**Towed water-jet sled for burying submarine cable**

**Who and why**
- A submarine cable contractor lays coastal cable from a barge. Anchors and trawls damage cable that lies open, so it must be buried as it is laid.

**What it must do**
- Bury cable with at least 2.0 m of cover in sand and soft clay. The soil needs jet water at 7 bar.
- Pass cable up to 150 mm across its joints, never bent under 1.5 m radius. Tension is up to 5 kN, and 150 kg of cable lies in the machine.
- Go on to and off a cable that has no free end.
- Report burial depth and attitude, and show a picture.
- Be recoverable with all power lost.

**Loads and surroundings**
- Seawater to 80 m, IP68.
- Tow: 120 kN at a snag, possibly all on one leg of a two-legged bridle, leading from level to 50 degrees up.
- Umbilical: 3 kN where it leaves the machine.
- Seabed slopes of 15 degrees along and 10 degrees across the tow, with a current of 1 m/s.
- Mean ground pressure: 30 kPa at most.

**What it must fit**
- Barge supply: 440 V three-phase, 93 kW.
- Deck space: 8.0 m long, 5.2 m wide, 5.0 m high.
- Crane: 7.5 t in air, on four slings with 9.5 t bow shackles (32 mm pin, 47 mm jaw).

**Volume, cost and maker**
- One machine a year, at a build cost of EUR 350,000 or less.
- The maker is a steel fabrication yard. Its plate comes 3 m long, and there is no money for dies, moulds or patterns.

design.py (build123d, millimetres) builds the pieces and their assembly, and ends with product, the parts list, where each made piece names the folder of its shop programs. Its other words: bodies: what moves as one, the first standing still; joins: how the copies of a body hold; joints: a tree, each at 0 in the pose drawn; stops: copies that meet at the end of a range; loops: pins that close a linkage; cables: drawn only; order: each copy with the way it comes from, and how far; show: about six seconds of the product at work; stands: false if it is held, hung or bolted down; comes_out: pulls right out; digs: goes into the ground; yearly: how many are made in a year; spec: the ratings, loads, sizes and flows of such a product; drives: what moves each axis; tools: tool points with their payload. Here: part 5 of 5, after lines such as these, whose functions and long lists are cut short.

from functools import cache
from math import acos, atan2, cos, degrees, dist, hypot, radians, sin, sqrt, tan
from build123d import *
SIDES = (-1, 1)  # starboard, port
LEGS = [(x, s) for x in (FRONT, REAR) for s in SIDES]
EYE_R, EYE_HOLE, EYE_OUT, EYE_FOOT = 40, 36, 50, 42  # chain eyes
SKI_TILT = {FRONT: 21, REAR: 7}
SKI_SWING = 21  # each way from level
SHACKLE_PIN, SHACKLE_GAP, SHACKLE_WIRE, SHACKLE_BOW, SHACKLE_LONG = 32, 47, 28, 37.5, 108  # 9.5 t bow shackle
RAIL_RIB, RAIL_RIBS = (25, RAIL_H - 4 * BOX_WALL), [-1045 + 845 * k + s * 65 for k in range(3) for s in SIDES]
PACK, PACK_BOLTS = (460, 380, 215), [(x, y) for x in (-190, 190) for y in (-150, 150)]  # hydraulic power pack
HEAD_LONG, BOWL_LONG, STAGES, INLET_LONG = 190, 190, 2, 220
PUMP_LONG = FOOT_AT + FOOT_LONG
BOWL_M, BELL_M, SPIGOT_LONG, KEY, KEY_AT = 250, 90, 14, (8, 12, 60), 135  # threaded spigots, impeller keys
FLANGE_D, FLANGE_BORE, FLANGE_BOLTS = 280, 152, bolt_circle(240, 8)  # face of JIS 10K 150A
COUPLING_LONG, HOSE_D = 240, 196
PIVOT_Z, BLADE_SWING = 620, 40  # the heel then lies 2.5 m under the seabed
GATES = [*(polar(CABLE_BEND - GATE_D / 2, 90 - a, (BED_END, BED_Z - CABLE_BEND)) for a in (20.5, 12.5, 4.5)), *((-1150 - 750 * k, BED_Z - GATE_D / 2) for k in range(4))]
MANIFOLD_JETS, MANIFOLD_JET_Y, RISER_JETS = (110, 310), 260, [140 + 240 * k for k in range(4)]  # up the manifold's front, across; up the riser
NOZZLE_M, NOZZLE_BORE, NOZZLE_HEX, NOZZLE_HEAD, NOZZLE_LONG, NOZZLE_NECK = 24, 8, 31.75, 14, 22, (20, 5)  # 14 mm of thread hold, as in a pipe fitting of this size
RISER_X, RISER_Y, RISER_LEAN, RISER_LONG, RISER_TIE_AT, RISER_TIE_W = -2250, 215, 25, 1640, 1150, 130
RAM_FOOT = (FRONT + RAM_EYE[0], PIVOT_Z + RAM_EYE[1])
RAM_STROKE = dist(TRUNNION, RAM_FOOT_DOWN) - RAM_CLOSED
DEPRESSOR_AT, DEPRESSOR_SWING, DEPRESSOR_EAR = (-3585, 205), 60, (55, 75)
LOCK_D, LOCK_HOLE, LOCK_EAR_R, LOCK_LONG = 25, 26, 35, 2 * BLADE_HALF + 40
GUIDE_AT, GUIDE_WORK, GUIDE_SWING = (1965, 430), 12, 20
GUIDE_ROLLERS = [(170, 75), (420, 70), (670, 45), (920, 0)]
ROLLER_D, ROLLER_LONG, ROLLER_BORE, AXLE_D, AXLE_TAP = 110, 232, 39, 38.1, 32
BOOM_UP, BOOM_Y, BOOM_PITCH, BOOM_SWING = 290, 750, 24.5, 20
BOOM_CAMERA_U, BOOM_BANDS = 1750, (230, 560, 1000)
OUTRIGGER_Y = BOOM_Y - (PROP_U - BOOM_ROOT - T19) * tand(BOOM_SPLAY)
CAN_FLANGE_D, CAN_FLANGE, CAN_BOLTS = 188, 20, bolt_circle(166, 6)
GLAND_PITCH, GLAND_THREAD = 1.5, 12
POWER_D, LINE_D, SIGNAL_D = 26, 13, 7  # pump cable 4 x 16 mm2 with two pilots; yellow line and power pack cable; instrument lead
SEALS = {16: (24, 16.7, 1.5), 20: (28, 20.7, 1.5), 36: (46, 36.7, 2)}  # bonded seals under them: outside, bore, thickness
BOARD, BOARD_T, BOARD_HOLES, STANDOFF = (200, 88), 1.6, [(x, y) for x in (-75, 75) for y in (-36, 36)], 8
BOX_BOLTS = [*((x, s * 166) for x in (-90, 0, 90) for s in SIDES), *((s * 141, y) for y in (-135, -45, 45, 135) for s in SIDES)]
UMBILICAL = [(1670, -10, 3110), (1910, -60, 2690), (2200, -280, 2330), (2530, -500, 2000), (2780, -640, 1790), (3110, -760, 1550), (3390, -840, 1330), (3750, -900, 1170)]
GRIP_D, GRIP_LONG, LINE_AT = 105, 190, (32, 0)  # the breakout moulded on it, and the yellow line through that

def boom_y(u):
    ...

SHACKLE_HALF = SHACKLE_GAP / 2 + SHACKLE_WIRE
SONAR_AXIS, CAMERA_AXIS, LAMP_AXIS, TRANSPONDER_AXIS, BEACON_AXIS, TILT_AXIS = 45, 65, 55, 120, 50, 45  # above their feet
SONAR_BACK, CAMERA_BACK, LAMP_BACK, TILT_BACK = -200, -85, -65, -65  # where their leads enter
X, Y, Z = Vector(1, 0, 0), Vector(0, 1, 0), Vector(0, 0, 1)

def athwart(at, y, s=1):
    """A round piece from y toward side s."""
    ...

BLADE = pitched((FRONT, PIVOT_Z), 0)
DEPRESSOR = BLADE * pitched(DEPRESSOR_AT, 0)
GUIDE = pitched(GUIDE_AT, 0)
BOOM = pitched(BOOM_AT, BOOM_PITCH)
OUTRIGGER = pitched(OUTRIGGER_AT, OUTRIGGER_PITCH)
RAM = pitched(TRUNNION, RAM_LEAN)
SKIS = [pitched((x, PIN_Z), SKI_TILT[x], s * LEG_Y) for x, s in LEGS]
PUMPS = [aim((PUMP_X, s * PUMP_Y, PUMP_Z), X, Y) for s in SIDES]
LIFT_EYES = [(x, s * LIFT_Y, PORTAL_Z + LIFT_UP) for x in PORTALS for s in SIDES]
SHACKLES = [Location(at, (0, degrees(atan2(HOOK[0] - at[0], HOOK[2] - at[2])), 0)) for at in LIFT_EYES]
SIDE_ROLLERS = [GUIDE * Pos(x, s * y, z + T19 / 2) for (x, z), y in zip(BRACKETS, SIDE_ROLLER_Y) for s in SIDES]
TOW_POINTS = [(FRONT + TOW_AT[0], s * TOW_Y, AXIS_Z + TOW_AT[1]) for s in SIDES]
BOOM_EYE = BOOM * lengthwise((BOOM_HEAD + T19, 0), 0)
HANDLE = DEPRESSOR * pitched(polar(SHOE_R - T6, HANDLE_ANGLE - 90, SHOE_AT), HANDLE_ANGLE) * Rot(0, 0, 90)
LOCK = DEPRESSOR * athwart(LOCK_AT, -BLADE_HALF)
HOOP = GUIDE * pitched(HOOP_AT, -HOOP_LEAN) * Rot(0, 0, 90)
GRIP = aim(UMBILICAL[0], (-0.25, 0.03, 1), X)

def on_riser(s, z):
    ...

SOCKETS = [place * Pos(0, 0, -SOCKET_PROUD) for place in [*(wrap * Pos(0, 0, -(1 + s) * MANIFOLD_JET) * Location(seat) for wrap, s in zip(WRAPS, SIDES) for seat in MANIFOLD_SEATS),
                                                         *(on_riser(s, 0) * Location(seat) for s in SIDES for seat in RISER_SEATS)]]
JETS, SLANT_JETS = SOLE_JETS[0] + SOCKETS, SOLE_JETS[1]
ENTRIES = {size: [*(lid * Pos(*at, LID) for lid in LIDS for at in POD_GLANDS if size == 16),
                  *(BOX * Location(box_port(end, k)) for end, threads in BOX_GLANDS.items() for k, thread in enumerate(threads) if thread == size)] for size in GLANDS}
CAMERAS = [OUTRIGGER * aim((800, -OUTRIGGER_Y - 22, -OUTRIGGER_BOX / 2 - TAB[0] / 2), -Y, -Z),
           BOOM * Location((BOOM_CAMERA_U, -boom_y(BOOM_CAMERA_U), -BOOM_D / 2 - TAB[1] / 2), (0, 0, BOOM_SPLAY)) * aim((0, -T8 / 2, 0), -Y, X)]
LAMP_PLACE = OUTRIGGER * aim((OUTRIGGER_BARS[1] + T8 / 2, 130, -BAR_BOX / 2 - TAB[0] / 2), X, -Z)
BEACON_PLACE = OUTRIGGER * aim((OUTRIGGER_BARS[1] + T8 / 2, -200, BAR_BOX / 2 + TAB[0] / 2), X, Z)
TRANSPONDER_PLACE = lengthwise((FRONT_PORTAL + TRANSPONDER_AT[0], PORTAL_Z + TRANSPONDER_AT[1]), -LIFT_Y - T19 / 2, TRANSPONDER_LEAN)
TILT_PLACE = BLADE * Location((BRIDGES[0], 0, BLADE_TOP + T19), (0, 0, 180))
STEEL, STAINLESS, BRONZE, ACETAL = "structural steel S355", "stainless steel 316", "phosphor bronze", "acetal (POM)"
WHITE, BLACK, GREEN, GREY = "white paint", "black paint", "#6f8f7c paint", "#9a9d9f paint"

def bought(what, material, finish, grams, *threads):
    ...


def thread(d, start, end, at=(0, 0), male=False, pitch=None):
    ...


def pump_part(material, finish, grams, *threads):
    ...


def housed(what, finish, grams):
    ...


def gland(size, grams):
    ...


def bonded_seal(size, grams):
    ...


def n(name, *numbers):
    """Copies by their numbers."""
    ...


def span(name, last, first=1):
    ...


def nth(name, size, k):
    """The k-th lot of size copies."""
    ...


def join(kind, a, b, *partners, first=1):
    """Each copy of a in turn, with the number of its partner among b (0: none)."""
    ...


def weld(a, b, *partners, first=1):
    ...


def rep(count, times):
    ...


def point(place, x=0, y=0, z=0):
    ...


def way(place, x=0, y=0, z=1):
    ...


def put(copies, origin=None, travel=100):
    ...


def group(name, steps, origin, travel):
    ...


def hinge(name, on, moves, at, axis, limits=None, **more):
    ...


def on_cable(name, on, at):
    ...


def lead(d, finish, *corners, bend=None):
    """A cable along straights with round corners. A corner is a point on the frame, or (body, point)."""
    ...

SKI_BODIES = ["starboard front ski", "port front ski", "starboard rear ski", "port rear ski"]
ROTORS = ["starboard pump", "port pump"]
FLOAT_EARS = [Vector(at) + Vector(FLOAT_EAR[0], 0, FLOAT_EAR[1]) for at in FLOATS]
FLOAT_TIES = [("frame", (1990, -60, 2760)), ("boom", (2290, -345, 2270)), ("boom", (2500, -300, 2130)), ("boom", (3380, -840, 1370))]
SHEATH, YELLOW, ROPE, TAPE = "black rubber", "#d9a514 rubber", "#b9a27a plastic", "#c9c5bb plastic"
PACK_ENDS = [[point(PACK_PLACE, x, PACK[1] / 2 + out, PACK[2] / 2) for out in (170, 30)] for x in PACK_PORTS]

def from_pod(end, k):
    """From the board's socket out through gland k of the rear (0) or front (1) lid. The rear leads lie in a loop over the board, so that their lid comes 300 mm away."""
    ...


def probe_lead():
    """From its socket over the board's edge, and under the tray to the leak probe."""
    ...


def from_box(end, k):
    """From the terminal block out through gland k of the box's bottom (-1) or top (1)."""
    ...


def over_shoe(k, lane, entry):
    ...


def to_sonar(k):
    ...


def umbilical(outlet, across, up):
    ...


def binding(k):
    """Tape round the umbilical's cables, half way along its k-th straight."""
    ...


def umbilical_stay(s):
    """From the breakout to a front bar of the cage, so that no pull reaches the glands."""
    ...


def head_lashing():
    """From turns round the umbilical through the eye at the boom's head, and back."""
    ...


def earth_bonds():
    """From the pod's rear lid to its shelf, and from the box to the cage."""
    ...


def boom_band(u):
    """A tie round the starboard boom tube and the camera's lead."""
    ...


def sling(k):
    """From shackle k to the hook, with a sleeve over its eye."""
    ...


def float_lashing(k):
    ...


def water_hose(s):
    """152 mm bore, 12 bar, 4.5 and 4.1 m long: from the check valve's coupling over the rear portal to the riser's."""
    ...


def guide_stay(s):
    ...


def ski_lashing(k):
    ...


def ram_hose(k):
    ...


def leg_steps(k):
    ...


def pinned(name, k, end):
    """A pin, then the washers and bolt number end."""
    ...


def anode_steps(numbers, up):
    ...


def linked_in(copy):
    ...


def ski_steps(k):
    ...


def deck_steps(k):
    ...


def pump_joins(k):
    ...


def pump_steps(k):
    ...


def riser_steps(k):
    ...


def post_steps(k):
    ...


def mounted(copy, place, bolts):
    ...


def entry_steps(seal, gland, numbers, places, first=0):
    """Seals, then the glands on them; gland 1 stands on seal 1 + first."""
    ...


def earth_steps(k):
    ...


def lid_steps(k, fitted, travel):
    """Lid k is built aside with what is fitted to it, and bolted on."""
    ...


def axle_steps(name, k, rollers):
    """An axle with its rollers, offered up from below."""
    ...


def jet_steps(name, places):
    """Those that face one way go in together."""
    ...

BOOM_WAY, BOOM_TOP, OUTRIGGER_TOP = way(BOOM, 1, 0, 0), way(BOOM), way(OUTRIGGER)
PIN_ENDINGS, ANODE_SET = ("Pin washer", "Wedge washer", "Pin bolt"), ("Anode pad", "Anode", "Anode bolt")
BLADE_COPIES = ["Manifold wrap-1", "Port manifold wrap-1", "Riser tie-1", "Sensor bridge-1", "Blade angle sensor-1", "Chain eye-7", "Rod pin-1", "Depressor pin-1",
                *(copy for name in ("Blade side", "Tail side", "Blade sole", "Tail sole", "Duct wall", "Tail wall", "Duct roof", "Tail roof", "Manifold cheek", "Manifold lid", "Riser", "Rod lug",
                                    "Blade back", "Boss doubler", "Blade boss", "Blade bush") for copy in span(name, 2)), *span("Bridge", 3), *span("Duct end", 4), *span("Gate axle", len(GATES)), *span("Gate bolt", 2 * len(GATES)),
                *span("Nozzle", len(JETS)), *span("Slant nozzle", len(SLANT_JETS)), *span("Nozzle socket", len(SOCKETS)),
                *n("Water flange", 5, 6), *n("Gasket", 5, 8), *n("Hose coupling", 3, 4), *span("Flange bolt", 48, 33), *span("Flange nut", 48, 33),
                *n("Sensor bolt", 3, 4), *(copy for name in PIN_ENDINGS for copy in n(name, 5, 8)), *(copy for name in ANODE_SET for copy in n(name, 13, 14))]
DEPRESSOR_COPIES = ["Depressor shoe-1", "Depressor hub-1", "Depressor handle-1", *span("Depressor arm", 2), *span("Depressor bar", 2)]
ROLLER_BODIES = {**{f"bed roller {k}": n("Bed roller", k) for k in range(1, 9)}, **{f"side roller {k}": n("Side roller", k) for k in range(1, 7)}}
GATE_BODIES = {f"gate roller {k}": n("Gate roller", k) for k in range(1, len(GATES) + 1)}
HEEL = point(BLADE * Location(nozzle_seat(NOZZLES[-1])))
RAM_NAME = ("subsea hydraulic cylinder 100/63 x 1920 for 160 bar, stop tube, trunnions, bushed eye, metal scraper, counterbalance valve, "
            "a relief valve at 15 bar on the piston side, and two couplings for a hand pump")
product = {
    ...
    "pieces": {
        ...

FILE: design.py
        "Wedge washer": bought("wedge-locking washer pair M16, 17 x 25.4 x 3", STAINLESS, "stainless steel", 6),
        "Earth washer": bought("wedge-locking washer pair M8, 8.7 x 13.5 x 2", STAINLESS, "stainless steel", 1.2),
        "Earth lug": bought("bare ring terminal 16 mm2, M8", "copper, tinned", "tin", 4.5),
        "Lock pin": bought("drop-nose pin 25 x 250 grip, with ring", "duplex stainless steel", "stainless steel", 1200),
        "O-ring": {"bought": "ORING 120x4", "material": "rubber NBR"},
        "Standoff": bought("male-female hexagon standoff M3 x 8 + 6, 5.5 across flats, brass", "brass", "brass", 1.78, thread(3, -0.75, -6, male=True), thread(3, STANDOFF, STANDOFF - 6)),
        "Grease nipple": bought("grease nipple M10, DIN 71412 A, straight, stainless", STAINLESS, "stainless steel", 6, thread(10, 0, -5.5, male=True)),
        "Anode": bought("zinc disc anode 120 x 32, bolt-on", "zinc", "zinc", 2100),
        "Leg elbow": bought("butt-weld elbow 90 deg JIS 300A, long radius, 12.7 wall", "mild steel", WHITE, 68500),
        "Portal elbow": bought("butt-weld elbow 90 deg JIS 200A, short radius", "mild steel", WHITE, 13000),
        "Water elbow": bought("butt-weld elbow 90 deg JIS 150A, long radius", "mild steel", WHITE, 8900),
        "Ski chain": bought("link chain 13 x 58, 5 links, galvanised", "mild steel", WHITE, 900),
        "Tow link": bought("forged end link 32 x 200 x 80, grade 80, 17 t, galvanised", "steel", WHITE, 3700),

        "Shackle": bought("bow shackle body 9.5 t, galvanised", "steel", "zinc steel", 2200, {"male": False, "d": SHACKLE_PIN, "pitch": 3.5, "from": [0, -SHACKLE_GAP / 2, 0], "to": [0, -SHACKLE_HALF, 0]}),
        "Shackle pin": bought("screw pin 32 for a 9.5 t shackle", "steel", "#d9822b paint", 700, thread(SHACKLE_PIN, -SHACKLE_WIRE - SHACKLE_GAP, -2 * SHACKLE_HALF, male=True, pitch=3.5)),
        "Pump head": pump_part("cast iron", BLACK, 34000, thread(BOWL_M, HEAD_LONG, HEAD_LONG - SPIGOT_LONG, pitch=3), *(thread(20, 0, 24, at) for at in FLANGE_BOLTS)),
        **{name: pump_part("bronze", "#7d6a45 paint", 42000, thread(BOWL_M, 0, -SPIGOT_LONG, male=True, pitch=3), thread(BOWL_M, BOWL_LONG, BOWL_LONG - SPIGOT_LONG, pitch=3)) for name in ("Top bowl", "Bottom bowl")},
        "Impeller": pump_part("bronze", "bronze", 7500),
        "Pump inlet": pump_part("cast iron", BLACK, 18000, thread(BOWL_M, 0, -SPIGOT_LONG, male=True, pitch=3), thread(BELL_M, INLET_LONG, INLET_LONG - SPIGOT_LONG, pitch=2)),
        "Suction screen": pump_part(STAINLESS, "#8a7c5c paint", 1100),
        "Pump shaft": pump_part(STAINLESS, "stainless steel", 7200),
        "Pump bush": pump_part("bronze", "bronze", 300),
        "Motor bell": pump_part("cast iron", BLACK, 17000, thread(BELL_M, 0, -SPIGOT_LONG, male=True, pitch=2)),
        "Mechanical seal": pump_part("silicon carbide and stainless steel", "stainless steel", 400),
        "Motor shell": pump_part(STAINLESS, "#8c8064 paint", 24500),
        "Motor stator": pump_part("electrical steel and copper", "copper", 112000),
        "Motor rotor": pump_part("electrical steel and copper", "steel", 47000),
        "Motor foot": pump_part("cast iron", BLACK, 27000),
        "Thrust bearing": pump_part("carbon and stainless steel", "blackened steel", 2000),
        "Check valve": bought("swing check valve JIS 10K 150A, flanged", "cast iron", WHITE, 60000),
        "Hose coupling": bought("swaged hose coupling 150A with JIS 10K flange", STAINLESS, "stainless steel", 23000),
        "Ram barrel": bought(RAM_NAME, "steel", WHITE, 78000),
        "Ram rod": bought(RAM_NAME, STAINLESS, "chrome", 104000),
        "Power pack": bought("subsea hydraulic power pack 440 V 3 kW, 16 l/min at 70 bar, oil-filled, with compensator and 24 V 4/3 valve", "steel", "#8f7a52 paint", 95000, *(thread(12, 0, 22, at) for at in PACK_BOLTS)),
        "Chain block": bought("hand chain block 0.5 t with hook", "steel", "#c8401c paint", 8000),
        "Sonar": housed("profiling sonar 24 V 6 W, RS-485, 300 m", "#857a70 paint", 4000),
        "Camera": housed("underwater camera 24 V 5 W, 300 m, with balanced video and a lamp outlet", "#d8d8d0 paint", 3000),
        "Lamp": housed("underwater LED lamp 24 V 20 W, 300 m", "dark grey paint", 1500),
        "Beacon": housed("recovery strobe with its own battery, 300 m", "#c8281e paint", 1500),
        "Transponder": housed("acoustic positioning transponder with its own battery, 300 m", WHITE, 9000),
        "Blade angle sensor": housed("subsea inclinometer 24 V, 4-20 mA, for burial depth", "stainless steel", 1500),
        "Depth sensor": bought("pressure sensor 0-10 bar, 4-20 mA, M16 x 1.5", STAINLESS, "stainless steel", 120, thread(16, 0, -12, male=True, pitch=GLAND_PITCH)),
        "Leak probe": bought("self-adhesive sponge leak probe 20 x 10 x 4, with two-core lead and JST XH plug", "cellulose sponge", "white plastic", 1),
        "Pod gland": gland(16, 50), "Signal gland": gland(20, 70), "Power gland": gland(36, 240),
        "Pod gland seal": bonded_seal(16, 2), "Signal gland seal": bonded_seal(20, 3), "Power gland seal": bonded_seal(36, 8),
        "Terminal block": bought("terminal block on an earthed foot, 690 V, 8 x 125 A and 18 x 24 A in two decks", "PA6", "grey plastic", 1100),
        "Float": bought("pressure-proof float 340 with two ears, 200 m", "ABS", "#f07a14 plastic", 3400),
    },
    "bodies": {
        "frame": ["Cross tube-1"],
        "blade": BLADE_COPIES,
        "depressor": DEPRESSOR_COPIES,
        "lock pin": ["Lock pin-1"],
        "ram barrel": ["Ram barrel-1"],
        "ram rod": ["Ram rod-1"],
        "boom": [*(copy for name in ("Boom tongue", "Root plate", "Boom tube", "Splice plate", "Boom nose") for copy in span(name, 2)), "Boom tie-1", "Chain eye-5", "Boom eye-1", "Chain block-1",
                 *span("Boom bush", 2), "Instrument tab-6", "Camera-2", *nth("Tab bolt", 2, 6)],
        "guide": [*span("Guide side", 2), *span("Roller bracket", 6), "Guide hoop-1", *span("Hoop cap", 2), *span("Roller axle", 4), *span("Axle bolt", 8), *span("Roller post", 6),
                  *span("Roller washer", 6), *span("Bracket bolt", 6), *span("Roller bolt", 6)],
        **ROLLER_BODIES,
        **GATE_BODIES,
        **{f"tow link {k}": n("Tow link", k) for k in (1, 2)},
        **{f"shackle {k}": [*n("Shackle", k), *n("Shackle pin", k)] for k in range(1, 5)},
        **{f"float {k}": n("Float", k) for k in range(1, 5)},
        **{body: [*n("Ski sole", k), *n("Ski tail", k), *(copy for name in ("Ski side", "Ski bow", "Ski lug", *ANODE_SET) for copy in nth(name, 2, k)), *(f"{name}-{k}" for name in ("Ski pin", *PIN_ENDINGS))]
           for k, body in enumerate(SKI_BODIES, 1)},
        **{body: [*n("Motor rotor", k), *n("Pump shaft", k), *nth("Impeller", STAGES, k)] for k, body in enumerate(ROTORS, 1)},
    },
    "joins": [  # all welds are arc welds; those round the duct and the manifolds are continuous and watertight
        *weld("Side tube", "Cross tube", 1, 1, 2, 2), *weld("Side tube", "Side tube", 3, 4), *weld("Leg flange", "Cross tube", 1, 1, 2, 2),
        *weld("Portal leg", "Side tube", 1, 2, 3, 4), *weld("Portal elbow", "Portal leg", 1, 2, 3, 4), *weld("Portal elbow", "Portal bar", 1, 1, 2, 2),
        *weld("Beam chord", "Portal leg", 1, 1, 3, 3), *weld("Beam chord", "Portal leg", 2, 2, 4, 4), *weld("Beam web", "Beam chord", 1, 1, 3, 3), *weld("Beam web", "Beam chord", 2, 2, 4, 4),
        *weld("Beam web", "Portal leg", 1, 1, 3, 3), *weld("Beam web", "Portal leg", 2, 2, 4, 4), *weld("Anode pad", "Beam chord", 2, 2, 4, 4, first=9),
        *weld("Eye cheek", "Horn eye", 1, 1), *weld("Eye cheek", "Lifting eye", *rep(3, 2), first=3), *weld("Horn eye", "Portal bar", 1), *weld("Lifting eye", "Portal bar", 1, 2, 2), *weld("Ram lug", "Beam web", 3, 3),
        *weld("Hanger", "Cross tube", 1, 1), *weld("Hanger gusset", "Hanger", 1, 2), *weld("Hanger gusset", "Cross tube", 1, 1), *weld("Hanger boss", "Hanger", 1, 2), *weld("Stop peg", "Hanger", 1, 2),
        *weld("Coil hanger", "Portal leg", 1), *weld("Rail rib", "Deck rail", *[2] * len(RAIL_RIBS), *[4] * len(RAIL_RIBS)),
        *weld("Boom lug", "Cross tube", 1, 1, 1, 1), *weld("Tow lug", "Cross tube", 1, 1, 1, 1), *weld("Outrigger gusset", "Cross tube", 1, 1, 1, 1), *weld("Outrigger gusset", "Outrigger", 1, 1, 2, 2),
        *weld("Outrigger bar", "Outrigger", 1, 1), *weld("Outrigger bar", "Outrigger", 2, 2), *weld("Prop", "Outrigger", 1, 2), *weld("Guard", "Outrigger bar", 1, 2),
        *weld("Instrument tab", "Post arm", 1, 2, 3, 4), *weld("Instrument tab", "Outrigger", 1, first=5), *weld("Instrument tab", "Boom tube", 1, first=6), *weld("Instrument tab", "Outrigger bar", 2, 2, first=7),
        *weld("Deck rail", "Portal leg", 1, 0, 2), *weld("Deck rail", "Portal leg", 3, 0, 4), *weld("Joist", "Deck rail", 1, 1, 1, 1, 3, 3, 3, 3), *weld("Joist", "Deck rail", 2, 2, 2, 2, 4, 4, 4, 4),
        *weld("Brace web", "Side tube", 3, 1, 4, 2), *weld("Brace web", "Joist", 1, 4, 5, 8), *weld("Brace web", "Deck rail", 2, 2, 4, 4), *weld("Brace flange", "Brace web", 1, 2, 3, 4),
        *weld("Cradle hanger", "Deck rail", 2, 2), *weld("Cradle strut", "Deck rail", 2, 2), *weld("Cradle hanger", "Cradle floor", 1, 1), *weld("Cradle strut", "Cradle floor", 1, 1),
        *weld("Cradle strut", "Cradle rung", 1, 1), *weld("Cradle floor", "Cradle rung", 2), *weld("Pod post", "Deck rail", 1), *weld("Pod shelf", "Pod post", 1),
        *weld("Post saddle", "Cross tube", *rep(2, 4)), *weld("Post saddle", "Post seat", *rep(4, 2)), *weld("Post", "Post foot", 1, 2, 3, 4), *weld("Post arm", "Post", 1, 2, 3, 4),
        *weld("Cage saddle", "Portal bar", 1, 1), *weld("Cage saddle", "Cage plate", 1, 1), *weld("Cage ring", "Cage plate", 1, 1), *weld("Cage bar", "Cage ring", *[1] * 5), *weld("Cage bar", "Cage ring", *[2] * 5),
        *weld("Shoe wheel", "Cage ring", 2, 2), *weld("Shoe wheel", "Shoe drum", 1, 1),
        *weld("Leg flange", "Leg elbow", 1, 2, 3, 4, first=5), *weld("Leg pipe", "Leg elbow", 1, 2, 3, 4), *weld("Leg cap", "Leg pipe", 1, 2, 3, 4), *weld("Leg cheek", "Leg cap", *rep(4, 2)),
        *weld("Chain eye", "Leg elbow", 1, 2, 3, 4), *join("press", "Ski bush", "Leg cheek", *range(1, 9)), *join("linked", "Ski chain", "Chain eye", 1, 2, 3, 4),
        *weld("Ski side", "Ski sole", *rep(4, 2)), *weld("Ski bow", "Ski sole", *rep(4, 2)), *weld("Ski lug", "Ski sole", *rep(4, 2)), *weld("Ski tail", "Ski sole", 1, 2, 3, 4),
        *weld("Ski side", "Ski tail", *rep(4, 2)), *weld("Ski lug", "Ski tail", *rep(4, 2)), *weld("Anode pad", "Ski sole", *rep(4, 2)), *weld("Anode pad", "Bridge", 1, 1, first=13),
        *(j for a, b in (("Tail sole", "Blade sole"), ("Blade side", "Blade sole"), ("Tail side", "Tail sole"), ("Tail side", "Blade side"), ("Tail side", "Blade sole"), ("Duct wall", "Blade sole"),
                         ("Duct wall", "Tail sole"), ("Tail wall", "Tail sole"), ("Tail wall", "Duct wall"), ("Duct roof", "Duct wall"), ("Duct roof", "Blade side"), ("Duct roof", "Tail side"),
                         ("Tail roof", "Tail wall"), ("Tail roof", "Tail side"), ("Tail roof", "Duct roof"), ("Manifold lid", "Manifold cheek"), ("Manifold lid", "Blade side")) for j in weld(a, b, 1, 2)),
        *(j for b in ("Blade sole", "Blade side", "Duct wall", "Duct roof") for j in weld("Duct end", b, 1, 2)),
        *(j for b in ("Tail sole", "Tail side", "Tail wall", "Tail roof") for j in weld("Duct end", b, 1, 2, first=3)),
        *(j for k, wrap in enumerate(("Manifold wrap", "Port manifold wrap"), 1) for b in ("Blade side", "Duct wall", "Duct roof", "Manifold cheek", "Manifold lid") for j in weld(wrap, b, k)),
        *weld("Nozzle socket", "Manifold wrap", 1, 1, 1), *weld("Nozzle socket", "Port manifold wrap", 1, 1, 1, first=4), *weld("Nozzle socket", "Riser", *rep(2, len(RISER_JETS)), first=7),
        *weld("Riser", "Manifold lid", 1, 2), *weld("Riser", "Riser tie", 1, 1), *weld("Water flange", "Riser", 1, 2, first=5), *weld("Blade side", "Sensor bridge", 1, 1),
        *weld("Blade side", "Bridge", 1, 1), *weld("Blade side", "Bridge", 3, 3), *weld("Tail side", "Bridge", 2, 2), *weld("Rod lug", "Bridge", 2, 2), *weld("Blade boss", "Blade side", 1, 2), *join("press", "Blade bush", "Blade boss", 1, 2),
        *weld("Blade side", "Blade back", 1, 1), *weld("Blade side", "Blade back", 2, 2), *weld("Tail side", "Blade back", 2, 2),
        *weld("Blade back", "Sensor bridge", 1), *weld("Blade back", "Bridge", 1, 1), *weld("Blade back", "Bridge", 0, 2),
        *weld("Boss doubler", "Blade side", 1, 2), *weld("Boss doubler", "Blade boss", 1, 2), *weld("Boss doubler", "Bridge", 3, 3),
        *weld("Depressor arm", "Depressor shoe", 1, 1), *weld("Depressor arm", "Depressor hub", 1, 1), *weld("Depressor bar", "Depressor arm", 1, 1), *weld("Depressor bar", "Depressor arm", 2, 2),
        *weld("Depressor handle", "Depressor shoe", 1),
        *join("press", "Pivot bush", "Ram cheek", 1, 2), *join("press", "Boom bush", "Boom tongue", 1, 2),
        *weld("Roller bracket", "Guide side", *rep(2, 3)), *weld("Guide side", "Guide hoop", 1, 1), *weld("Hoop cap", "Guide hoop", 1, 1),
        *weld("Boom tongue", "Root plate", 1, 2), *weld("Boom tube", "Root plate", 1, 2), *weld("Boom tube", "Splice plate", 1, 1), *weld("Boom nose", "Splice plate", 1, 1), *weld("Boom nose", "Splice plate", 2, 2),
        *weld("Boom tube", "Boom tie", 1, 1), *weld("Boom eye", "Splice plate", 2), *weld("Chain eye", "Beam chord", 3, first=6), *weld("Chain eye", "Bridge", 2, first=7), *weld("Chain eye", "Boom tie", 1, first=5), *join("linked", "Chain block", "Chain eye", 5),
        *(j for t in (1, 2) for j in [*weld("Head saddle", "Bed rail", t, t + 2), *weld("Motor saddle", "Bed rail", *[t] * 3, *[t + 2] * 3)]),
        *join("glue", "Head liner", "Pump head", 1, 2), *join("glue", "Motor liner", "Motor bell", 1, 0, 0, 2), *join("glue", "Motor liner", "Motor shell", 0, 1, 1, 0, 2, 2),
        *join("clamp", "Head cap", "Head liner", 1, 2), *join("clamp", "Motor cap", "Motor liner", *range(1, 7)),
        *weld("Water flange", "Water elbow", 1, 2, 1, 2),
        *weld("Can flange", "Pod tube", 1, 1), *join("clamp", "Can cap", "Pod tube", 1, 1), *join("glue", "Leak probe", "Pod tube", 1), *weld("Box tube", "Box back", 1), *weld("Box tube", "Box flange", 1),
        *(j for k in (1, 2) for j in pump_joins(k)),
    ],
    "joints": [
        hinge("blade", "frame", "blade", point(BLADE), -Y, [0, BLADE_SWING]),
        hinge("ram trunnion", "frame", "ram barrel", point(RAM), -Y, [-4, 1]),
        {"name": "ram stroke", "type": "slide", "on": "ram barrel", "moves": "ram rod", "at": list(point(RAM)), "axis": list(-way(RAM)), "range": [0, RAM_STROKE + 5]},
        hinge("depressor", "blade", "depressor", point(DEPRESSOR), Y, [0, DEPRESSOR_SWING], holds_by="load", after={"lock pin": LOCK_LONG}),
        {"name": "lock pin", "type": "slide", "on": "blade", "moves": "lock pin", "at": list(point(LOCK)), "axis": list(-Y), "range": [0, LOCK_LONG], "comes_out": True},
        # The boom lies on its props, and gives upward when the umbilical pulls
        hinge("boom", "frame", "boom", point(BOOM), -Y, [0, BOOM_SWING], holds_by="load"),
        hinge("guide", "frame", "guide", point(GUIDE), -Y, [0, GUIDE_SWING], holds_by="load"),
        *(hinge(body, "frame", body, point(ski), -Y, [-SKI_SWING - SKI_TILT[x], SKI_SWING - SKI_TILT[x]], holds_by="load") for body, ski, (x, _) in zip(SKI_BODIES, SKIS, LEGS)),
        *(hinge(body, "frame", body, point(pump), -X) for body, pump in zip(ROTORS, PUMPS)),
        *(hinge(body, "guide", body, point(place), way(place)) for body, place in zip(ROLLER_BODIES, [*(GUIDE * athwart(at, s * ROLLER_LONG / 2) for at in GUIDE_ROLLERS for s in SIDES), *SIDE_ROLLERS])),
        *(hinge(body, "blade", body, point(BLADE * athwart(at, 0)), Y) for body, at in zip(GATE_BODIES, GATES)),
        *(hinge(f"tow link {k}", "frame", f"tow link {k}", at, Y, slack=True) for k, at in enumerate(TOW_POINTS, 1)),
        *(hinge(f"shackle {k}", "frame", f"shackle {k}", at, Y, slack=True) for k, at in enumerate(LIFT_EYES, 1)),
        *(on_cable(f"float {k}", body, ear) for k, (ear, (body, _)) in enumerate(zip(FLOAT_EARS, FLOAT_TIES), 1)),
    ],
    "loops": [{"between": ["ram rod", "blade"], "at": [RAM_FOOT[0], 0, RAM_FOOT[1]], "axis": [0, 1, 0]}],
    "stops": [
        {"joint": "depressor", "at": 0, "between": ["Depressor bar-1", "Tail side-1"]}, {"joint": "depressor", "at": DEPRESSOR_SWING, "between": ["Depressor bar-2", "Tail side-1"]},
        {"joint": "lock pin", "at": 0, "between": ["Lock pin-1", "Tail side-1"]},
        {"joint": "boom", "at": 0, "between": ["Boom tube-1", "Prop-1"]}, {"joint": "boom", "at": BOOM_SWING, "between": ["Boom tongue-1", "Cross tube-1"]},
        {"joint": "guide", "at": 0, "between": ["Guide side-1", "Rest peg-1"]}, {"joint": "guide", "at": GUIDE_SWING, "between": ["Guide side-1", "Stop peg-1"]},
        *({"joint": body, "at": s * SKI_SWING - SKI_TILT[x], "between": [f"Ski sole-{k}", f"Leg cheek-{2 * k}"]} for k, (body, (x, _)) in enumerate(zip(SKI_BODIES, LEGS), 1) for s in SIDES),
    ],
    "drives": [
        # 70 bar on the ram's 4,740 mm2 annulus, 2.65 m from the pivot; the counterbalance valve is the brake.
        # That is the lift. Downward, the 15 bar relief valve limits the ram to 12 kN, or 33 kN m: under half of the 70 kN m by which the frame's
        # weight in water keeps the rear skis down. So the blade rises on hard ground or a snag, and folds when the sled is set down on it
        {"joint": "blade", "by": ["Ram barrel-1", "Ram rod-1"], "rated": 80000, "peak": 87000, "speed": 0.7, "brake": True},
        *({"joint": body, "by": [f"Motor stator-{k}", f"Motor rotor-{k}"], "rated": 148, "peak": 330, "speed": 17400} for k, body in enumerate(ROTORS, 1)),
    ],
    "tools": [{"on": "Tail sole-1", "at": list(HEEL), "payload_kg": 150}],
    # Supply, from the barge, whose breakers, soft starters and stop button are in a cabinet of their own:
    #   440 V three-phase, 2 x 80 A: umbilical, junction box, one 26 mm cable (4 x 16 mm2) to each pump motor; its pilot cores carry the thermal switch
    #   440 V three-phase, 6 A: umbilical, junction box, 13 mm cable to the power pack
    #   48 V, 2.3 A: yellow line, junction box, socket J1 of the control board, with a 3 A fuse. 240 m of 2.5 mm2 leave 40 V, and two converters on the board
    #     make 24 V from it, one for the valve and the controller, one for the instruments; each outlet has a resettable fuse of its own
    #   Telemetry, the sonars' bus and each camera's video have a twisted pair of their own in the yellow line
    #   Earth: a core in each 440 V cable, to its motor; the terminal block's foot earths the box, and 16 mm2 bonds the frame and the pod. Earth leakage trips the supply
    # A thermal switch or an earth fault opens only its own motor's contactor, so the blade can still be raised. The stop button opens all three:
    # the oil stops, and the counterbalance valve holds the blade. With no power at all, a diver raises it by a hand pump on the ram's couplings.
    # Control board: J2 raise and lower solenoids, J3 blade angle sensor, J4 depth sensor, J5 to J8 sonars, J9 and J10 cameras (the lamp hangs on the first);
    # J12 leak probe. The attitude sensor is on the board. Transponder and strobe have their own batteries.
    "cables": [
        lead(50, SHEATH, *umbilical((-6, 24), 22, 12), bend=1500), lead(40, SHEATH, *umbilical((-14, -24), -12, -26), bend=1500),
        *(lead(d, SHEATH, *over_shoe(k, lane, entry), bend=110) for k, d, lane, entry in ((0, POWER_D, -36, (0, -34)), (1, POWER_D, 36, (0, 34)), (2, LINE_D, -10, (-20, -8)))),
        lead(LINE_D, YELLOW, *over_shoe(3, 10, LINE_AT), *umbilical(LINE_AT, -32, 14), bend=150),
        lead(GRIP_D, TAPE, point(GRIP), point(GRIP, 0, 0, GRIP_LONG)), *(binding(k) for k in range(2, len(UMBILICAL) - 1)),
        lead(POWER_D, SHEATH, *from_box(-1, 0), (1030, -330, 2455), (990, -720, 2455), (975, -720, 2855), (965, -320, 2855), (955, -320, 2455), (945, -720, 2455), (935, -720, 2855), (925, -320, 2855),
             (910, -320, 2450), (920, -720, 2250), *(point(PUMPS[0], 0, 0, PUMP_LONG + z) for z in (260, 40)), bend=195),
        lead(POWER_D, SHEATH, *from_box(-1, 1), (930, 560, 2600), (930, 720, 2250), *(point(PUMPS[1], 0, 0, PUMP_LONG + z) for z in (260, 40))),
        lead(LINE_D, YELLOW, *from_box(-1, 2), (1060, -480, 2400), (960, -660, 2150), (1030, -760, 1700), (1030, -900, 1505), (300, -900, 1505), *PACK_ENDS[3]),
        lead(SIGNAL_D, SHEATH, *from_pod(1, 2), (600, -700, 2420), (1040, -720, 2480), (1060, -300, 2700), *from_box(-1, 3)[::-1]),
        lead(SIGNAL_D, SHEATH, *from_pod(1, 0), (300, -675, 2330), (890, -675, 2300), (890, 500, 2300), (1560, 700, 2375), *to_sonar(1)),
        lead(SIGNAL_D, SHEATH, *from_pod(1, 1), (400, -680, 2370), (1000, -700, 2340), (1560, -720, 2375), *to_sonar(0)),
        lead(SIGNAL_D, SHEATH, *from_pod(1, 3), (600, -740, 2380), (1000, -780, 2200), (1020, -780, 1400), (1400, -880, 1330),
             *(("boom", point(BOOM, u, -boom_y(u) - out, w)) for u, out, w in ((120, 115, 80), (450, 84, 0), (1450, 84, 0))), *(("boom", point(CAMERAS[1], CAMERA_BACK - out, 0, CAMERA_AXIS)) for out in (90, 0))),
        lead(SIGNAL_D, SHEATH, *from_pod(1, 4), (600, -755, 2340), (985, -800, 2180), (1000, -790, 1400), (1300, -600, 1305), (1680, -520, 1310), point(OUTRIGGER, 300, -OUTRIGGER_Y - 60, 45),
             *(point(CAMERAS[0], CAMERA_BACK - out, 18, CAMERA_AXIS) for out in (95, 0))),
        lead(SIGNAL_D, SHEATH, *(point(CAMERAS[0], CAMERA_BACK - out, -18, CAMERA_AXIS) for out in (0, 100)), *(point(OUTRIGGER, 1120, y, 60) for y in (-OUTRIGGER_Y - 87, 0)),
             *(point(LAMP_PLACE, LAMP_BACK - out, 0, LAMP_AXIS) for out in (105, 0))),
        lead(SIGNAL_D, SHEATH, *from_pod(0, 0)[:-1], point(ENTRIES[16][0], z=SEALS[16][2] - GLAND_THREAD)),
        lead(SIGNAL_D, SHEATH, *from_pod(0, 1), (-1100, -730, 2390), (-1570, -720, 2375), *to_sonar(2)),
        lead(SIGNAL_D, SHEATH, *from_pod(0, 2), (-1070, -690, 2400), (-1070, 690, 2400), (-1570, 720, 2375), *to_sonar(3)),
        lead(SIGNAL_D, SHEATH, *from_pod(0, 3), (-590, -640, 2380), (-590, -600, 1310), (-300, -520, 1296), (600, -400, 1250), (1000, -400, 1250), (1330, -320, 1250), (1380, -100, 1100),
             *(("blade", point(TILT_PLACE, TILT_BACK - out, 0, TILT_AXIS)) for out in (110, 0))),
        lead(SIGNAL_D, SHEATH, *from_pod(0, 4), (-540, -645, 2340), (-540, -640, 1460), (-200, -930, 1400), *PACK_ENDS[2]),
        *earth_bonds(), *head_lashing(), *(boom_band(u) for u in BOOM_BANDS), *(umbilical_stay(s) for s in SIDES), ram_hose(0), ram_hose(1), *(water_hose(s) for s in SIDES), *(guide_stay(s) for s in SIDES),
        *(cable for k in range(1, 5) for cable in sling(k)),
        *(ski_lashing(k) for k in range(4)),
        *(float_lashing(k) for k in range(4)),
        probe_lead(),
    ],
    "order": [
        put(["Cross tube-1"]), put(n("Side tube", 1, 2), -X, 200), put(n("Side tube", 3, 4), -X), put(["Cross tube-2"], -X, 200), put(n("Leg flange", 1, 3), -Y), put(n("Leg flange", 2, 4), Y),
        put(span("Portal leg", 4), Z), put(n("Beam chord", 1, 3), Z, 1000), put(n("Beam chord", 2, 4), Z, 700), put(n("Beam web", 1, 3), -X), put(n("Beam web", 2, 4), X),
        *anode_steps(range(9, 13), Z),
        put(span("Portal elbow", 4), Z), put(span("Portal bar", 2), Z, 250), put(["Horn eye-1", *span("Lifting eye", 3)], Z, 150), put(span("Ram lug", 2), -X), put(["Coil hanger-1"], X), put(["Chain eye-6"], -Z),
        put(n("Eye cheek", 1, 3, 5, 7), -Y, 20), put(n("Eye cheek", 2, 4, 6, 8), Y, 20),
        put(span("Hanger", 2), -Z, 200), *(put(n(name, k), s * Y) for k, s in enumerate(SIDES, 1) for name in ("Hanger boss", "Hanger gusset")), put(["Stop peg-1"], -Y), put(["Stop peg-2"], Y),
        put(span("Boom lug", 4), (X + Z).normalized(), 250), put(span("Tow lug", 4), X, 250),
        *group("outriggers", [put(["Outrigger-1"]), put(span("Outrigger bar", 2), Y), put(["Outrigger-2"], Y), put(n("Outrigger gusset", 1, 3), -Y, 40), put(n("Outrigger gusset", 2, 4), Y, 40),
                              put([*span("Prop", 2), "Instrument tab-8"], OUTRIGGER_TOP), put([*span("Guard", 2), *n("Instrument tab", 5, 7)], -OUTRIGGER_TOP)], (2 * X + Z).normalized(), 200),
        *deck_steps(1), *deck_steps(2),
        *group("cradle", [put(["Cradle floor-1"]), put(span("Cradle hanger", 2), Z), put(span("Cradle strut", 2), -Y), put(span("Cradle rung", 2), -Y)], -Z, 100),
        put(["Pod post-1"], Z), put(["Pod shelf-1"], Z), put(span("Post saddle", 8), Z), put(span("Post seat", 4), Z),
        *group("cage", [put(["Cage plate-1"]), put(span("Cage saddle", 2), -X), put(["Cage ring-1"], -Z), put(span("Cage bar", 5), Z), put(["Cage ring-2"], Z),
                        *group("shoe", [put(["Shoe drum-1"]), put(["Shoe wheel-1"], -Y), put(["Shoe wheel-2"], Y)], X, 100)], X, 200),
        *(step for k in range(1, 5) for step in leg_steps(k) + ski_steps(k)),
        *group("blade", [
            put(["Blade side-1"]), put(["Tail side-1"], -X), put(["Sensor bridge-1", *span("Bridge", 3)], Z), put(["Blade side-2"], Y), put(["Tail side-2"], Y),
            put(span("Blade sole", 2), -Z), put(span("Tail sole", 2), -Z), *(put(n(name, k), s * Y) for k, s in enumerate(SIDES, 1) for name in ("Duct wall", "Tail wall")),
            put(span("Duct roof", 2), Z), put(span("Tail roof", 2), Z), put(n("Duct end", 1, 2), X), put(n("Duct end", 3, 4), Z),
            put(span("Blade back", 2), Z), put(["Boss doubler-1"], -Y), put(["Boss doubler-2"], Y), put([*span("Rod lug", 2), "Chain eye-7"], Z), *anode_steps((13, 14), Z),
            put(["Manifold wrap-1"], -Y), put(["Port manifold wrap-1"], Y), *(put(n(name, k), s * Y) for k, s in enumerate(SIDES, 1) for name in ("Blade boss", "Manifold cheek", "Manifold lid")),
            put(span("Riser", 2), Z), put(["Riser tie-1"], way(on_riser(0, 0)), 560), put(n("Water flange", 5, 6), way(on_riser(0, 0))),
            *jet_steps("Nozzle socket", SOCKETS), put(["Blade bush-1"], -Y), put(["Blade bush-2"], Y), *jet_steps("Nozzle", JETS), *jet_steps("Slant nozzle", SLANT_JETS),
            *(step for k in range(1, len(GATES) + 1) for step in axle_steps("Gate axle", k, n("Gate roller", k))),
            *(put(nth("Gate bolt", len(GATES), k), s * Y, 45) for k, s in enumerate(SIDES, 1)),
            *group("depressor", [put(["Depressor shoe-1"]), put(["Depressor handle-1"], way(HANDLE)), put(span("Depressor arm", 2), Z),
                                 put(["Depressor hub-1", *span("Depressor bar", 2)], Y, 280)], Z, 300), *pinned("Depressor pin", 1, 8),
            put(["Lock pin-1"], -Y, LOCK_LONG + 5),
            *mounted("Blade angle sensor-1", TILT_PLACE, n("Sensor bolt", 3, 4)), *riser_steps(1), *riser_steps(2)], -Z, 2200),
        *(put(copies, s * Y, travel) for k, s in enumerate(SIDES, 1) for copies, travel in ((n("Blade pin", k), 135), (nth("Keeper bolt", 4, k), 45), (n("Grease nipple", k), 15))),
        put(["Ram barrel-1", "Ram rod-1"], way(RAM), 2300),
        *(step for k, s in enumerate(SIDES, 1) for step in [*group(f"ram cheek {k}", [put(n("Ram cheek", k)), put(n("Pivot bush", k), -s * Y, 30)], s * Y, 60),
                                                          put(nth("Cheek bolt", 4, k), s * Y, 70), put(nth("Cheek nut", 4, k), -s * Y, 30)]),
        *pinned("Rod pin", 1, 5),
        *group("guide", [
            put(["Guide hoop-1"]), put(span("Hoop cap", 2), -way(HOOP), 30), put(span("Guide side", 2), -X, 200), put(nth("Roller bracket", 3, 1), Z), put(nth("Roller bracket", 3, 2), Z),
            *(step for k in range(1, 5) for step in axle_steps("Roller axle", k, nth("Bed roller", 2, k))),
            put(nth("Axle bolt", 4, 1), -Y, 50), put(nth("Axle bolt", 4, 2), Y, 50), put(span("Roller post", 6), Z, 150), put(span("Bracket bolt", 6), -Z, 50),
            put(span("Side roller", 6), Z, 210), put(span("Roller washer", 6), Z, 20), put(span("Roller bolt", 6), Z, 35)], X, 300),
        *pinned("Guide pin", 1, 9), *pinned("Guide pin", 2, 10),
        *(put(n(name, k), s * out * Y, travel) for k, s in enumerate(SIDES, 1) for name, out, travel in (("Rest peg", 1, 40), ("Rest bolt", 1, 85), ("Rest nut", -1, 36))),
        put(span("Tow link", 2), X, 160), *pinned("Tow pin", 1, 11), *pinned("Tow pin", 2, 12),
        *group("boom", [
            put(["Splice plate-1"]), put(span("Boom tube", 2), -BOOM_WAY), put(["Boom tie-1"], -BOOM_WAY, 200), put(span("Root plate", 2), -BOOM_WAY), put(span("Boom tongue", 2), -BOOM_WAY),
            put(span("Boom nose", 2), BOOM_WAY), put(["Splice plate-2"], BOOM_WAY), put(["Boom eye-1"], BOOM_WAY), put(["Chain eye-5", "Instrument tab-6"], -BOOM_TOP),
            put(["Boom bush-1"], -Y, 40), put(["Boom bush-2"], Y, 40), *mounted("Camera-2", CAMERAS[1], nth("Tab bolt", 2, 6))], Z, 300),
        *pinned("Boom pin", 1, 6), *pinned("Boom pin", 2, 7), linked_in("Chain block-1"),
        *pump_steps(1), *pump_steps(2), *(step for k in range(1, 5) for step in post_steps(k)),
        put(["Power pack-1"], -Y, 500), put(span("Pack bolt", 4), -Z, 30),
        *mounted("Camera-1", CAMERAS[0], nth("Tab bolt", 2, 5)), *mounted("Lamp-1", LAMP_PLACE, nth("Tab bolt", 2, 7)), *mounted("Beacon-1", BEACON_PLACE, nth("Tab bolt", 2, 8)),
        *mounted("Transponder-1", TRANSPONDER_PLACE, n("Sensor bolt", 1, 2)),
        put(n("Can saddle", 1, 2), Z), put(nth("Saddle bolt", 4, 1), -Z, 40),
        *group("pod", [
            put(["Pod tube-1"]), put(["Can flange-1"], -X), put(["Can flange-2"], X),
            *lid_steps(2, [put(["Board tray-1"], -X, 30), put(span("Tray screw", 2), -X, 20), put(span("Standoff", 4), Z, 15), put(["Control board-1"], Z, 20), put(span("Board screw", 4), Z, 15)], 390),
            {"put": ["Leak probe-1"], "path": [[0, 0, 10], [-80, 0, 0]]}, *lid_steps(1, earth_steps(1), 30)], Z, 200),
        put(n("Can cap", 1, 2), Z), put(span("Clamp bolt", 4), Z, 135), *earth_steps(2),
        *group("junction box", [
            put(["Box tube-1"]), put(["Box back-1"], -X), put(["Box flange-1"], X), put(["Terminal block-1"], X, 150), put(span("Terminal screw", 2), X, 20),
            *(step for numbers in ([1], [2], [3]) for step in entry_steps("Signal gland seal", "Signal gland", numbers, ENTRIES[20])), *entry_steps("Pod gland seal", "Pod gland", [11], ENTRIES[16], 1),
            *(step for numbers in ([1, 2], [3, 4]) for step in entry_steps("Power gland seal", "Power gland", numbers, ENTRIES[36])),
            put(["Box gasket-1"], X, 20), put(["Box lid-1"], X, 20), put(span("Lid bolt", 2 * len(CAN_BOLTS) + len(BOX_BOLTS), 2 * len(CAN_BOLTS) + 1), X, 35)], Y, 400),
        put(span("Box bolt", 4), -X, 35), *earth_steps(3), *earth_steps(4),
        *(put(n("Shackle", k), way(place), 120) for k, place in enumerate(SHACKLES, 1)), put(span("Shackle pin", 4), Y, 110),
        put(span("Float", 4), Z),
    ],
    "show": [
        {"move": {SKI_BODIES[0]: -21, SKI_BODIES[1]: -21, SKI_BODIES[2]: -7, SKI_BODIES[3]: -7, "boom": 8, "guide": GUIDE_WORK}, "seconds": 1},
        {"move": {"blade": BLADE_SWING, "depressor": 6, **{body: 720 for body in ROTORS}}, "seconds": 2.5},
        {"move": {**{body: 1800 for body in ROTORS}, **{body: -360 for body in [*ROLLER_BODIES, *GATE_BODIES]}, "depressor": 12, "boom": 4}, "seconds": 1, "steady": True},
        {"move": {"blade": 0, "depressor": 0, "boom": 0, "guide": 0}, "seconds": 2},
    ],
    "stands": False,
    "digs": [*BLADE_COPIES, *DEPRESSOR_COPIES, *span("Gate roller", len(GATES)), "Lock pin-1", "Ram rod-1"],
    "spec": {
        "grams": 6500000,
        "volts": 440, "watts": 93000, "ip": 68,
        # 12 t is the pull that the frame must bear at a snag, here level and all on one leg of the bridle; the boom bears the umbilical at its head; 7 bar is the pumps' working pressure
        "loads": [{"on": "Tow pin-1", "newtons": 120000, "way": list(X), "at": list(TOW_POINTS[0])},
                  {"on": "Boom eye-1", "newtons": 3000, "way": list(-Z), "at": list(point(BOOM_EYE, EYE_OUT))}, *({"in": copy, "bar": 7} for copy in ("Riser-1", "Water elbow-1"))],
        "flows": [{"of": "water", "bar": 7, "in": list(point(on_riser(-1, RISER_LONG + COUPLING_LONG))), "out": list(point(JETS[0], z=-5)), "bore": NOZZLE_BORE - 1}],
    },
}
